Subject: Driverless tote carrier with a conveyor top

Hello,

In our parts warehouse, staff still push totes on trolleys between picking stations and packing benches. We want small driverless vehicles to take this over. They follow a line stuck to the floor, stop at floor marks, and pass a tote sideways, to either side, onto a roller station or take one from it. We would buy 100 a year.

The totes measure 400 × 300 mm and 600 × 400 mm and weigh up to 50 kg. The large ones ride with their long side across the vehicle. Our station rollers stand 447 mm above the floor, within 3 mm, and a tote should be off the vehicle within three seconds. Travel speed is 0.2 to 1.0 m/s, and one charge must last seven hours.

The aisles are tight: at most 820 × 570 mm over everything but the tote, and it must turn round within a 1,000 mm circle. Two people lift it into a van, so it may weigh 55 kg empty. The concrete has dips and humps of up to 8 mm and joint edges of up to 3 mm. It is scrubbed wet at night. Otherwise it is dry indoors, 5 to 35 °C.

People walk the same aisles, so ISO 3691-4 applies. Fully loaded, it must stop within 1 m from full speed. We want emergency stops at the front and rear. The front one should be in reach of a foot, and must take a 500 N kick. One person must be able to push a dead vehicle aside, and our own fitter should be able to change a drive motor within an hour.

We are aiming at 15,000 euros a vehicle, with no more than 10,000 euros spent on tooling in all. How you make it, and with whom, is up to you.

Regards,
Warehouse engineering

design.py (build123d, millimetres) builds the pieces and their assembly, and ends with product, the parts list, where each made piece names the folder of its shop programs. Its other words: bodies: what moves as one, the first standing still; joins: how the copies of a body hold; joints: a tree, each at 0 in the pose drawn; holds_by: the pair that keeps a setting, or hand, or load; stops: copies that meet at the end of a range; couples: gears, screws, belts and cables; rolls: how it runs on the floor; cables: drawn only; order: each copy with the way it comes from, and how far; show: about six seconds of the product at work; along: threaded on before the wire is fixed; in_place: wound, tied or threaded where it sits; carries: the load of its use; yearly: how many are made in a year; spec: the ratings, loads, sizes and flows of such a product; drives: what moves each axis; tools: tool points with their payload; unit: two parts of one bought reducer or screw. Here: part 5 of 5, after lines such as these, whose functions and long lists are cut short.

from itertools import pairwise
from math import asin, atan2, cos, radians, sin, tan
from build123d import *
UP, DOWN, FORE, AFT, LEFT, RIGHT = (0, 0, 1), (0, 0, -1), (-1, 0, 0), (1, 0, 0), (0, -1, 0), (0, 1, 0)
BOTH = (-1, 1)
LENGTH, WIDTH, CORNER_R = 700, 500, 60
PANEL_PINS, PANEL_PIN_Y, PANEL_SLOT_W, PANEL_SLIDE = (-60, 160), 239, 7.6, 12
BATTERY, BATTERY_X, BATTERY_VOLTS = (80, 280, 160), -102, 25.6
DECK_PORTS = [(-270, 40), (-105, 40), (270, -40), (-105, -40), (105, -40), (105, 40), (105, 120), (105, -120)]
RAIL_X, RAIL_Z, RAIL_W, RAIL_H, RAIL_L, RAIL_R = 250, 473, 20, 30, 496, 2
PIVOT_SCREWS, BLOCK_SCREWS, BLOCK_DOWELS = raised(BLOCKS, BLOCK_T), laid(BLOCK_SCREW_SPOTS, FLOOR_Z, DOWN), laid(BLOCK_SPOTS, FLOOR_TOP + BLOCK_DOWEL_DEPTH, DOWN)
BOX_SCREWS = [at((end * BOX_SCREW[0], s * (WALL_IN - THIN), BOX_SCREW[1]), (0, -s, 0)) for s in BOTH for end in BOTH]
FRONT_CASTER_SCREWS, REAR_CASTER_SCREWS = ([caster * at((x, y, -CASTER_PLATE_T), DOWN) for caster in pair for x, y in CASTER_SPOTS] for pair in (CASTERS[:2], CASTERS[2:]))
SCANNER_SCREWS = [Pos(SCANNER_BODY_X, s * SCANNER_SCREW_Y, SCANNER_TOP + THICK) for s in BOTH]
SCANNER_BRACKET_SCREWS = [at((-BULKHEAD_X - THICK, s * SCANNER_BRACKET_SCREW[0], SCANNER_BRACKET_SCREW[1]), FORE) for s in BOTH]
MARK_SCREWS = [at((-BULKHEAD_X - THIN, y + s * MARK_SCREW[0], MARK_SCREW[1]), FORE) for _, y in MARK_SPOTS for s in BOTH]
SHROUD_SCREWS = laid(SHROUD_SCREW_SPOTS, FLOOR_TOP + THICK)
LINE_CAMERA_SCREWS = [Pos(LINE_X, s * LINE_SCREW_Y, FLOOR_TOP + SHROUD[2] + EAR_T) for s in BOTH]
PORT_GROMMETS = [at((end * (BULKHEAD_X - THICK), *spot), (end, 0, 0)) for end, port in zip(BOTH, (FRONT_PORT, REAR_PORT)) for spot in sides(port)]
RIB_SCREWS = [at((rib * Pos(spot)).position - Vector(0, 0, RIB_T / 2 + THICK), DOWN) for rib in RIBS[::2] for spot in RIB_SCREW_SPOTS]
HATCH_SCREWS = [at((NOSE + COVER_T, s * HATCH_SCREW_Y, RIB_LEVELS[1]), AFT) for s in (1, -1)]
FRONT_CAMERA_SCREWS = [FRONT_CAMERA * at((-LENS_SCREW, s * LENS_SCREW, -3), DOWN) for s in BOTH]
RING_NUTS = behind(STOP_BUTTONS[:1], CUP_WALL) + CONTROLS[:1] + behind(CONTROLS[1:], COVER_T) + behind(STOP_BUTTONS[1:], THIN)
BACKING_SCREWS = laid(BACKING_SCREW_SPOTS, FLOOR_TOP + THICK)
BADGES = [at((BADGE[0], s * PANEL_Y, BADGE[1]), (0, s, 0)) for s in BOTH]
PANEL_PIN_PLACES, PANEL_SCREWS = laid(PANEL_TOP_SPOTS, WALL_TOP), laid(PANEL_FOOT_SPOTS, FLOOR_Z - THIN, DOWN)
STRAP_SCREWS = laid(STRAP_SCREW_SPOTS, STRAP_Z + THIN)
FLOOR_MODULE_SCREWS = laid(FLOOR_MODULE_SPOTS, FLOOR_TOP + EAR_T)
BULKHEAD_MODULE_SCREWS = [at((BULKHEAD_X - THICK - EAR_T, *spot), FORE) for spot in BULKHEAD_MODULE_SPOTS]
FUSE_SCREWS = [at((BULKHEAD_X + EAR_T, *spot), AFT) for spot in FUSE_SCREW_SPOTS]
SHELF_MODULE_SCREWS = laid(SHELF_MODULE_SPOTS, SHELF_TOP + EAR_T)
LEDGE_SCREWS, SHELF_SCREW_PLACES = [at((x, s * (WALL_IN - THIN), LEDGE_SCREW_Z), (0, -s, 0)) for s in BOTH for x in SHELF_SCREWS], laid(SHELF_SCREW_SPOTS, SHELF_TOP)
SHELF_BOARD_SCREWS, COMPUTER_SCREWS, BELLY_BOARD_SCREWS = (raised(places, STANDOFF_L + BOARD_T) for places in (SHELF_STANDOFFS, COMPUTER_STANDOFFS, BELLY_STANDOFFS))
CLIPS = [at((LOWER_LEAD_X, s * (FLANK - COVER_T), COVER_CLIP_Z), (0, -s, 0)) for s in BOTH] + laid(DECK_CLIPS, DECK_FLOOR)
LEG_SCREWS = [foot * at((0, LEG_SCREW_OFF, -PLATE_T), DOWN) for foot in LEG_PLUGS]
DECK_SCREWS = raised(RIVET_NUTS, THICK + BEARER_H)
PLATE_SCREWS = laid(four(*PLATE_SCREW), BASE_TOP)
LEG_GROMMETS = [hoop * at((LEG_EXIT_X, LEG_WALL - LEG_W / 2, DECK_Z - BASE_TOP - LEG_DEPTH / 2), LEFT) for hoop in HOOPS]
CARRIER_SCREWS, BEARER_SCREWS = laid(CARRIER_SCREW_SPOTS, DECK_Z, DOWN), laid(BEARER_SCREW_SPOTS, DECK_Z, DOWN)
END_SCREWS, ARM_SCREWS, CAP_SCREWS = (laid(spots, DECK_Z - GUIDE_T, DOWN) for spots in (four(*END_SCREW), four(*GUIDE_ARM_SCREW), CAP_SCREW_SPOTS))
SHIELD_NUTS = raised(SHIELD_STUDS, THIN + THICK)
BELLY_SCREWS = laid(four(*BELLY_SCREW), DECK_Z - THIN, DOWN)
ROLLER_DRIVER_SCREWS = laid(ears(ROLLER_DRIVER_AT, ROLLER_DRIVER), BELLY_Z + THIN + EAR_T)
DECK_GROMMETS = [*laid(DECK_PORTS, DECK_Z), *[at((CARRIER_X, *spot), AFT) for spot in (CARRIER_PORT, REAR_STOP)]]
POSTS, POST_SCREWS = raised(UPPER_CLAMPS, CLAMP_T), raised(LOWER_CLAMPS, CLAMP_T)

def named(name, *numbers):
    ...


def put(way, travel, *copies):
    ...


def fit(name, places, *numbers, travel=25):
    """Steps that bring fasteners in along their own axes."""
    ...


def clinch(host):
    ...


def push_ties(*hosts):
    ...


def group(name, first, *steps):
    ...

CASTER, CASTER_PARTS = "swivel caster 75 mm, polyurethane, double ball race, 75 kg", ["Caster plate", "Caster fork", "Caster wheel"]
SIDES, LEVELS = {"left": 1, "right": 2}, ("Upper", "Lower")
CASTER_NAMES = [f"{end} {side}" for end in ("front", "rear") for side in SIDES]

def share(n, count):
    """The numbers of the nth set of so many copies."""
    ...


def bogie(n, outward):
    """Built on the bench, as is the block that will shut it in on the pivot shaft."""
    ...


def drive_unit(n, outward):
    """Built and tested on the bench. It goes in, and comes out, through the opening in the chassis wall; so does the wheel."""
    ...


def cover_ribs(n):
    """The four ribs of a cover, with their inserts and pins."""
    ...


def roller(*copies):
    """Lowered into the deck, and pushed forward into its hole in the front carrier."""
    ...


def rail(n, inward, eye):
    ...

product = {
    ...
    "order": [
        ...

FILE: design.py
        put(UP, 20, "@front bridge-1"), put(UP, 20, "@front bridge-2"), put(UP, 200, "@front bulkhead-1"), put(UP, 200, "@rear bulkhead-1"),
        *fit("Bulkhead grommet", PORT_GROMMETS, travel=12), put(AFT, 12, "Release grommet-1"), put(FORE, 12, "Stop grommet-1"), put(UP, 190, *named("Buffer", 1, 2, 3, 4)), *fit("Panel pin screw", PANEL_PIN_PLACES),
        put(FORE, 60, "Contactor-1", "Brake chopper-1"), *fit("Bulkhead module screw", BULKHEAD_MODULE_SCREWS, travel=55), put(AFT, 60, "Fuse block-1"), *fit("Fuse block screw", FUSE_SCREWS, travel=40),
        put(UP, 190, *named("Motor driver", 1, 2)), *fit("Floor module screw", FLOOR_MODULE_SCREWS),

        *bogie(1, LEFT), *bogie(2, RIGHT),
        group("running gear", "Pivot shaft-1", put(LEFT, 380, "Pivot spacer-1"),
              *[step for n, way in enumerate((LEFT, RIGHT), 1) for step in (put(way, 80, f"Thrust washer-{2 * n - 1}"), put(way, 80, f"@bogie {n}"), put(way, 20, f"Thrust washer-{2 * n}"), put(way, 20, f"@block {n}"))],
              *fit("Pivot screw", PIVOT_SCREWS)),
        {"put": ["@running gear"], "path": [[0, 0, 5], [-100, 0, 0], [0, 0, 200]]}, *fit("Block screw", BLOCK_SCREWS),
        *[put(DOWN, 110, *[f"{part}-{n}" for part in CASTER_PARTS]) for n in range(1, 5)],
        *fit("Front caster screw", FRONT_CASTER_SCREWS), *fit("Rear caster screw", REAR_CASTER_SCREWS),
        put(UP, 190, "Left wheel box-1", "Right wheel box-1"), *fit("Wheel box screw", BOX_SCREWS), *drive_unit(1, LEFT), *drive_unit(2, RIGHT),
        *[group(f"ledge {n}", f"Shelf ledge-{n}", *clinch(f"Shelf ledge-{n}")) for n in (1, 2)], put(UP, 60, "@ledge 1"), put(UP, 60, "@ledge 2"), *fit("Ledge screw", LEDGE_SCREWS),
        *push_ties("Chassis tray-1", "Front bulkhead-1", "Rear bulkhead-1"),

        put(UP, 80, "Stop backing-1"), *fit("Backing screw", BACKING_SCREWS),
        group("scanner", "Scanner bracket-1", put(FORE, 80, "Laser scanner-1"), *fit("Scanner screw", SCANNER_SCREWS)),
        put(FORE, 100, "@scanner"), *fit("Scanner bracket screw", SCANNER_BRACKET_SCREWS),
        put(FORE, 100, *named("Mark bracket", 1, 2)), *fit("Mark bracket screw", MARK_SCREWS),
        put(UP, 70, *named("Mark sensor", 1, 2)), put(UP, 35, *named("Sensor nut", 1, 2)), {"put": named("Sensor nut", 3, 4), "path": [[0, 0, -35], [-60, 0, 0]]},
        put(UP, 190, "Camera shroud-1"), *fit("Shroud screw", SHROUD_SCREWS), put(UP, 160, "Line camera-1"), *fit("Line camera screw", LINE_CAMERA_SCREWS),

        *cover_ribs(1), *cover_ribs(2),
        *[group(f"{level.lower()} channel {n}", f"{level} channel back-{n}", put((-1, s, 0), 30, f"{level} LED tape-{n}", *named(f"{level} channel lip", *share(n, 2))))
          for level in LEVELS for n, s in enumerate(BOTH, 1)],
        group("front", "Front cover-1", *[put(AFT, 260, f"@rib {k}") for k in share(1, 4)],
              *[put((-1, s, 0), 20, f"Upper diffuser-{n}", f"Lower diffuser-{n}") for n, s in enumerate(BOTH, 1)],
              *[put((1, -s, 0), 20, f"@{level.lower()} channel {n}") for level in LEVELS for n, s in enumerate(BOTH, 1)], *fit("Cable clip", CLIPS, 1, 2),
              put(FORE, 20, "Camera bezel-1", "Stop cup-1"), put(AFT, 20, "Front camera-1"), *fit("Front camera screw", FRONT_CAMERA_SCREWS),
              put(FORE, 45, "Stop button-1", "Stop button head-1"), *fit("Ring nut", RING_NUTS, 1, travel=45)),
        put(FORE, 260, "@front"),
        group("rear", "Rear cover-1", *[put(FORE, 110, f"@rib {k}") for k in share(2, 4)], put(FORE, 120, "Main switch-1"), put(AFT, 50, "Reset button-1", "Buzzer-1", "Charge socket-1"),
              put(AFT, 50, "Release housing-1", "Release handle-1"), *fit("Ring nut", RING_NUTS, 2, 3, 4, 5, 6, travel=45), put(FORE, 20, "Antenna-1")),
        put(AFT, 110, "@rear"), *fit("Rib screw", RIB_SCREWS), put(AFT, 20, "Fuse hatch-1"), *fit("Hatch screw", HATCH_SCREWS),

        put(UP, 190, "Battery tray-1"), put(UP, 190, *named("Battery pad", 1, 2)), put(UP, 190, "Battery-1"),
        group("strap", "Battery strap-1", put(DOWN, 170, *named("Battery pad", 3, 4))), put(UP, 190, "@strap"), *fit("Strap screw", STRAP_SCREWS),
        group("electronics", "Electronics shelf-1", *clinch("Electronics shelf-1"), *push_ties("Electronics shelf-1"), put(UP, 30, "Safety controller-1", "Shelf grommet-1"), *fit("Shelf module screw", SHELF_MODULE_SCREWS),
              put(UP, 40, "Power board-1", "Light and sensor board-1", "Computer-1"), *fit("Board screw", SHELF_BOARD_SCREWS), *fit("Computer screw", COMPUTER_SCREWS)),
        put(UP, 80, "@electronics"), *fit("Shelf screw", SHELF_SCREW_PLACES),

        *[group(f"hoop {n}", f"Leg hoop-{n}", put(DOWN, 20, *named("Leg plug", 2 * n - 1, 2 * n)), put(UP, 20, *named("Rivet nut", 2 * n - 1, 2 * n))) for n in (1, 2)],
        group("lid", "Top plate-1", put(UP, 20, "@hoop 1"), put(UP, 20, "@hoop 2"), *fit("Leg screw", LEG_SCREWS),
              put(DOWN, 25, *named("Cable bush", 1, 2)), *fit("Leg grommet", LEG_GROMMETS, travel=10)),
        put(UP, 30, "@lid"), *fit("Top plate screw", PLATE_SCREWS),
        *[{"put": [f"{side.title()} side panel-1"], "path": [[PANEL_SLIDE, 0, 0], [0, (2 * n - 3) * 70, 0]]} for side, n in SIDES.items()],
        *fit("Panel screw", PANEL_SCREWS), *fit("Badge ring", BADGES), *fit("Badge disc", BADGES),

        *[group(f"{end.lower()} carrier", f"{end} carrier-1", *clinch(f"{end} carrier-1")) for end in ("Front", "Rear")],
        group("end cover 1", "Deck end cover-1", *clinch("Deck end cover-1")),
        group("end cover 2", "Rear end cover-1", *clinch("Rear end cover-1"), put(AFT, 45, "Stop button-2", "Stop button head-2"), *fit("Ring nut", RING_NUTS, len(RING_NUTS), travel=45)),
        *[group(f"tape carrier {n}", f"Tape carrier-{n}", put(UP, 10, f"Edge LED tape-{n}")) for n in (1, 2)],
        *[group(f"shield {n}", f"Side shield-{n}", put(way, 15, *named("Shield stud", 2 * n - 1, 2 * n))) for n, way in enumerate((LEFT, RIGHT), 1)],
        group("belly", "Belly pan-1", *clinch("Belly pan-1"), put(UP, 40, "Roller driver-1", "Light and sensor board-2"),
              *fit("Roller driver screw", ROLLER_DRIVER_SCREWS), *fit("Deck board screw", BELLY_BOARD_SCREWS)),
        group("deck", "Deck pan-1", *clinch("Deck pan-1"), put(LEFT, 20, "Status lamp-1"), put(UP, 60, *named("Cable clip", *range(3, len(CLIPS) + 1))),
              put(UP, 60, "@front carrier"), *fit("Carrier screw", CARRIER_SCREWS, *share(1, 2)), *fit("Deck grommet", DECK_GROMMETS, *range(1, len(DECK_PORTS) + 1), travel=12),
              put(LEFT, 45, "@shield 1"), put(RIGHT, 45, "@shield 2"), *fit("Shield nut", SHIELD_NUTS, travel=12),
              # The rollers lie in a jig until the rear carrier is pushed over their shafts.
              roller("Motor roller-1", "Motor roller drive-1"), *[roller(f"Roller tube-{n}", f"Roller shaft-{n}") for n in range(1, 5)],
              {"put": named("Belt", 1, 2, 3, 4), "in_place": "threaded"},  # each is stretched over two heads before their shafts go home
              *[roller(f"Edge roller tube-{n}", f"Edge roller shaft-{n}") for n in (1, 2)],
              put(AFT, 70, "@rear carrier"), *fit("Carrier screw", CARRIER_SCREWS, *share(2, 2)), *fit("Deck grommet", DECK_GROMMETS, *range(len(DECK_PORTS) + 1, len(DECK_GROMMETS) + 1), travel=12),
              put(AFT, 20, "Motor roller nut-1"), put(UP, 70, *named("Deck bearer", 1, 2)), *fit("Bearer screw", BEARER_SCREWS),
              put(FORE, 40, "@end cover 1"), put(AFT, 40, "@end cover 2"), put(UP, 60, *named("Right corner cap", 1, 2), *named("Left corner cap", 1, 2)),
              put(DOWN, 40, *named("Edge light guide", 1, 2)), *fit("Guide screw", END_SCREWS + ARM_SCREWS), *fit("Corner cap screw", CAP_SCREWS),
              put(DOWN, 40, "@tape carrier 1"), put(DOWN, 40, "@tape carrier 2"),
              put(UP, 70, *named("Post clamp", 1, 2, 3, 4)), *rail(1, AFT, "Reflector"), *rail(2, FORE, "Light barrier"),
              put(DOWN, 20, *named("Post clamp", 5, 6, 7, 8)), *fit("Post screw", POST_SCREWS, travel=30), {"put": named("Post tie", 1, 2, 3, 4), "in_place": "tied"},
              put(DOWN, 50, "@belly"), *fit("Belly screw", BELLY_SCREWS)),
        put(UP, 50, "@deck"), *fit("Deck screw", DECK_SCREWS, travel=70),
    ],
    "show": [{"light": True, "seconds": 0.5},
             {"move": {"roll": 500}, "seconds": 2},
             {"move": {"motor roller": 1080, "left edge roller": 2160, "right edge roller": 2160}, "seconds": 2, "steady": True},
             {"move": {"roll": 0, **{f"{name} swivel": 180 for name in CASTER_NAMES}}, "seconds": 2}],
    "spec": {"size": [LENGTH + 34, WIDTH + 10, RAIL_Z + RAIL_H + 4], "grams": 42000, "volts": BATTERY_VOLTS, "watts": 60, "run_hours": 7},
}
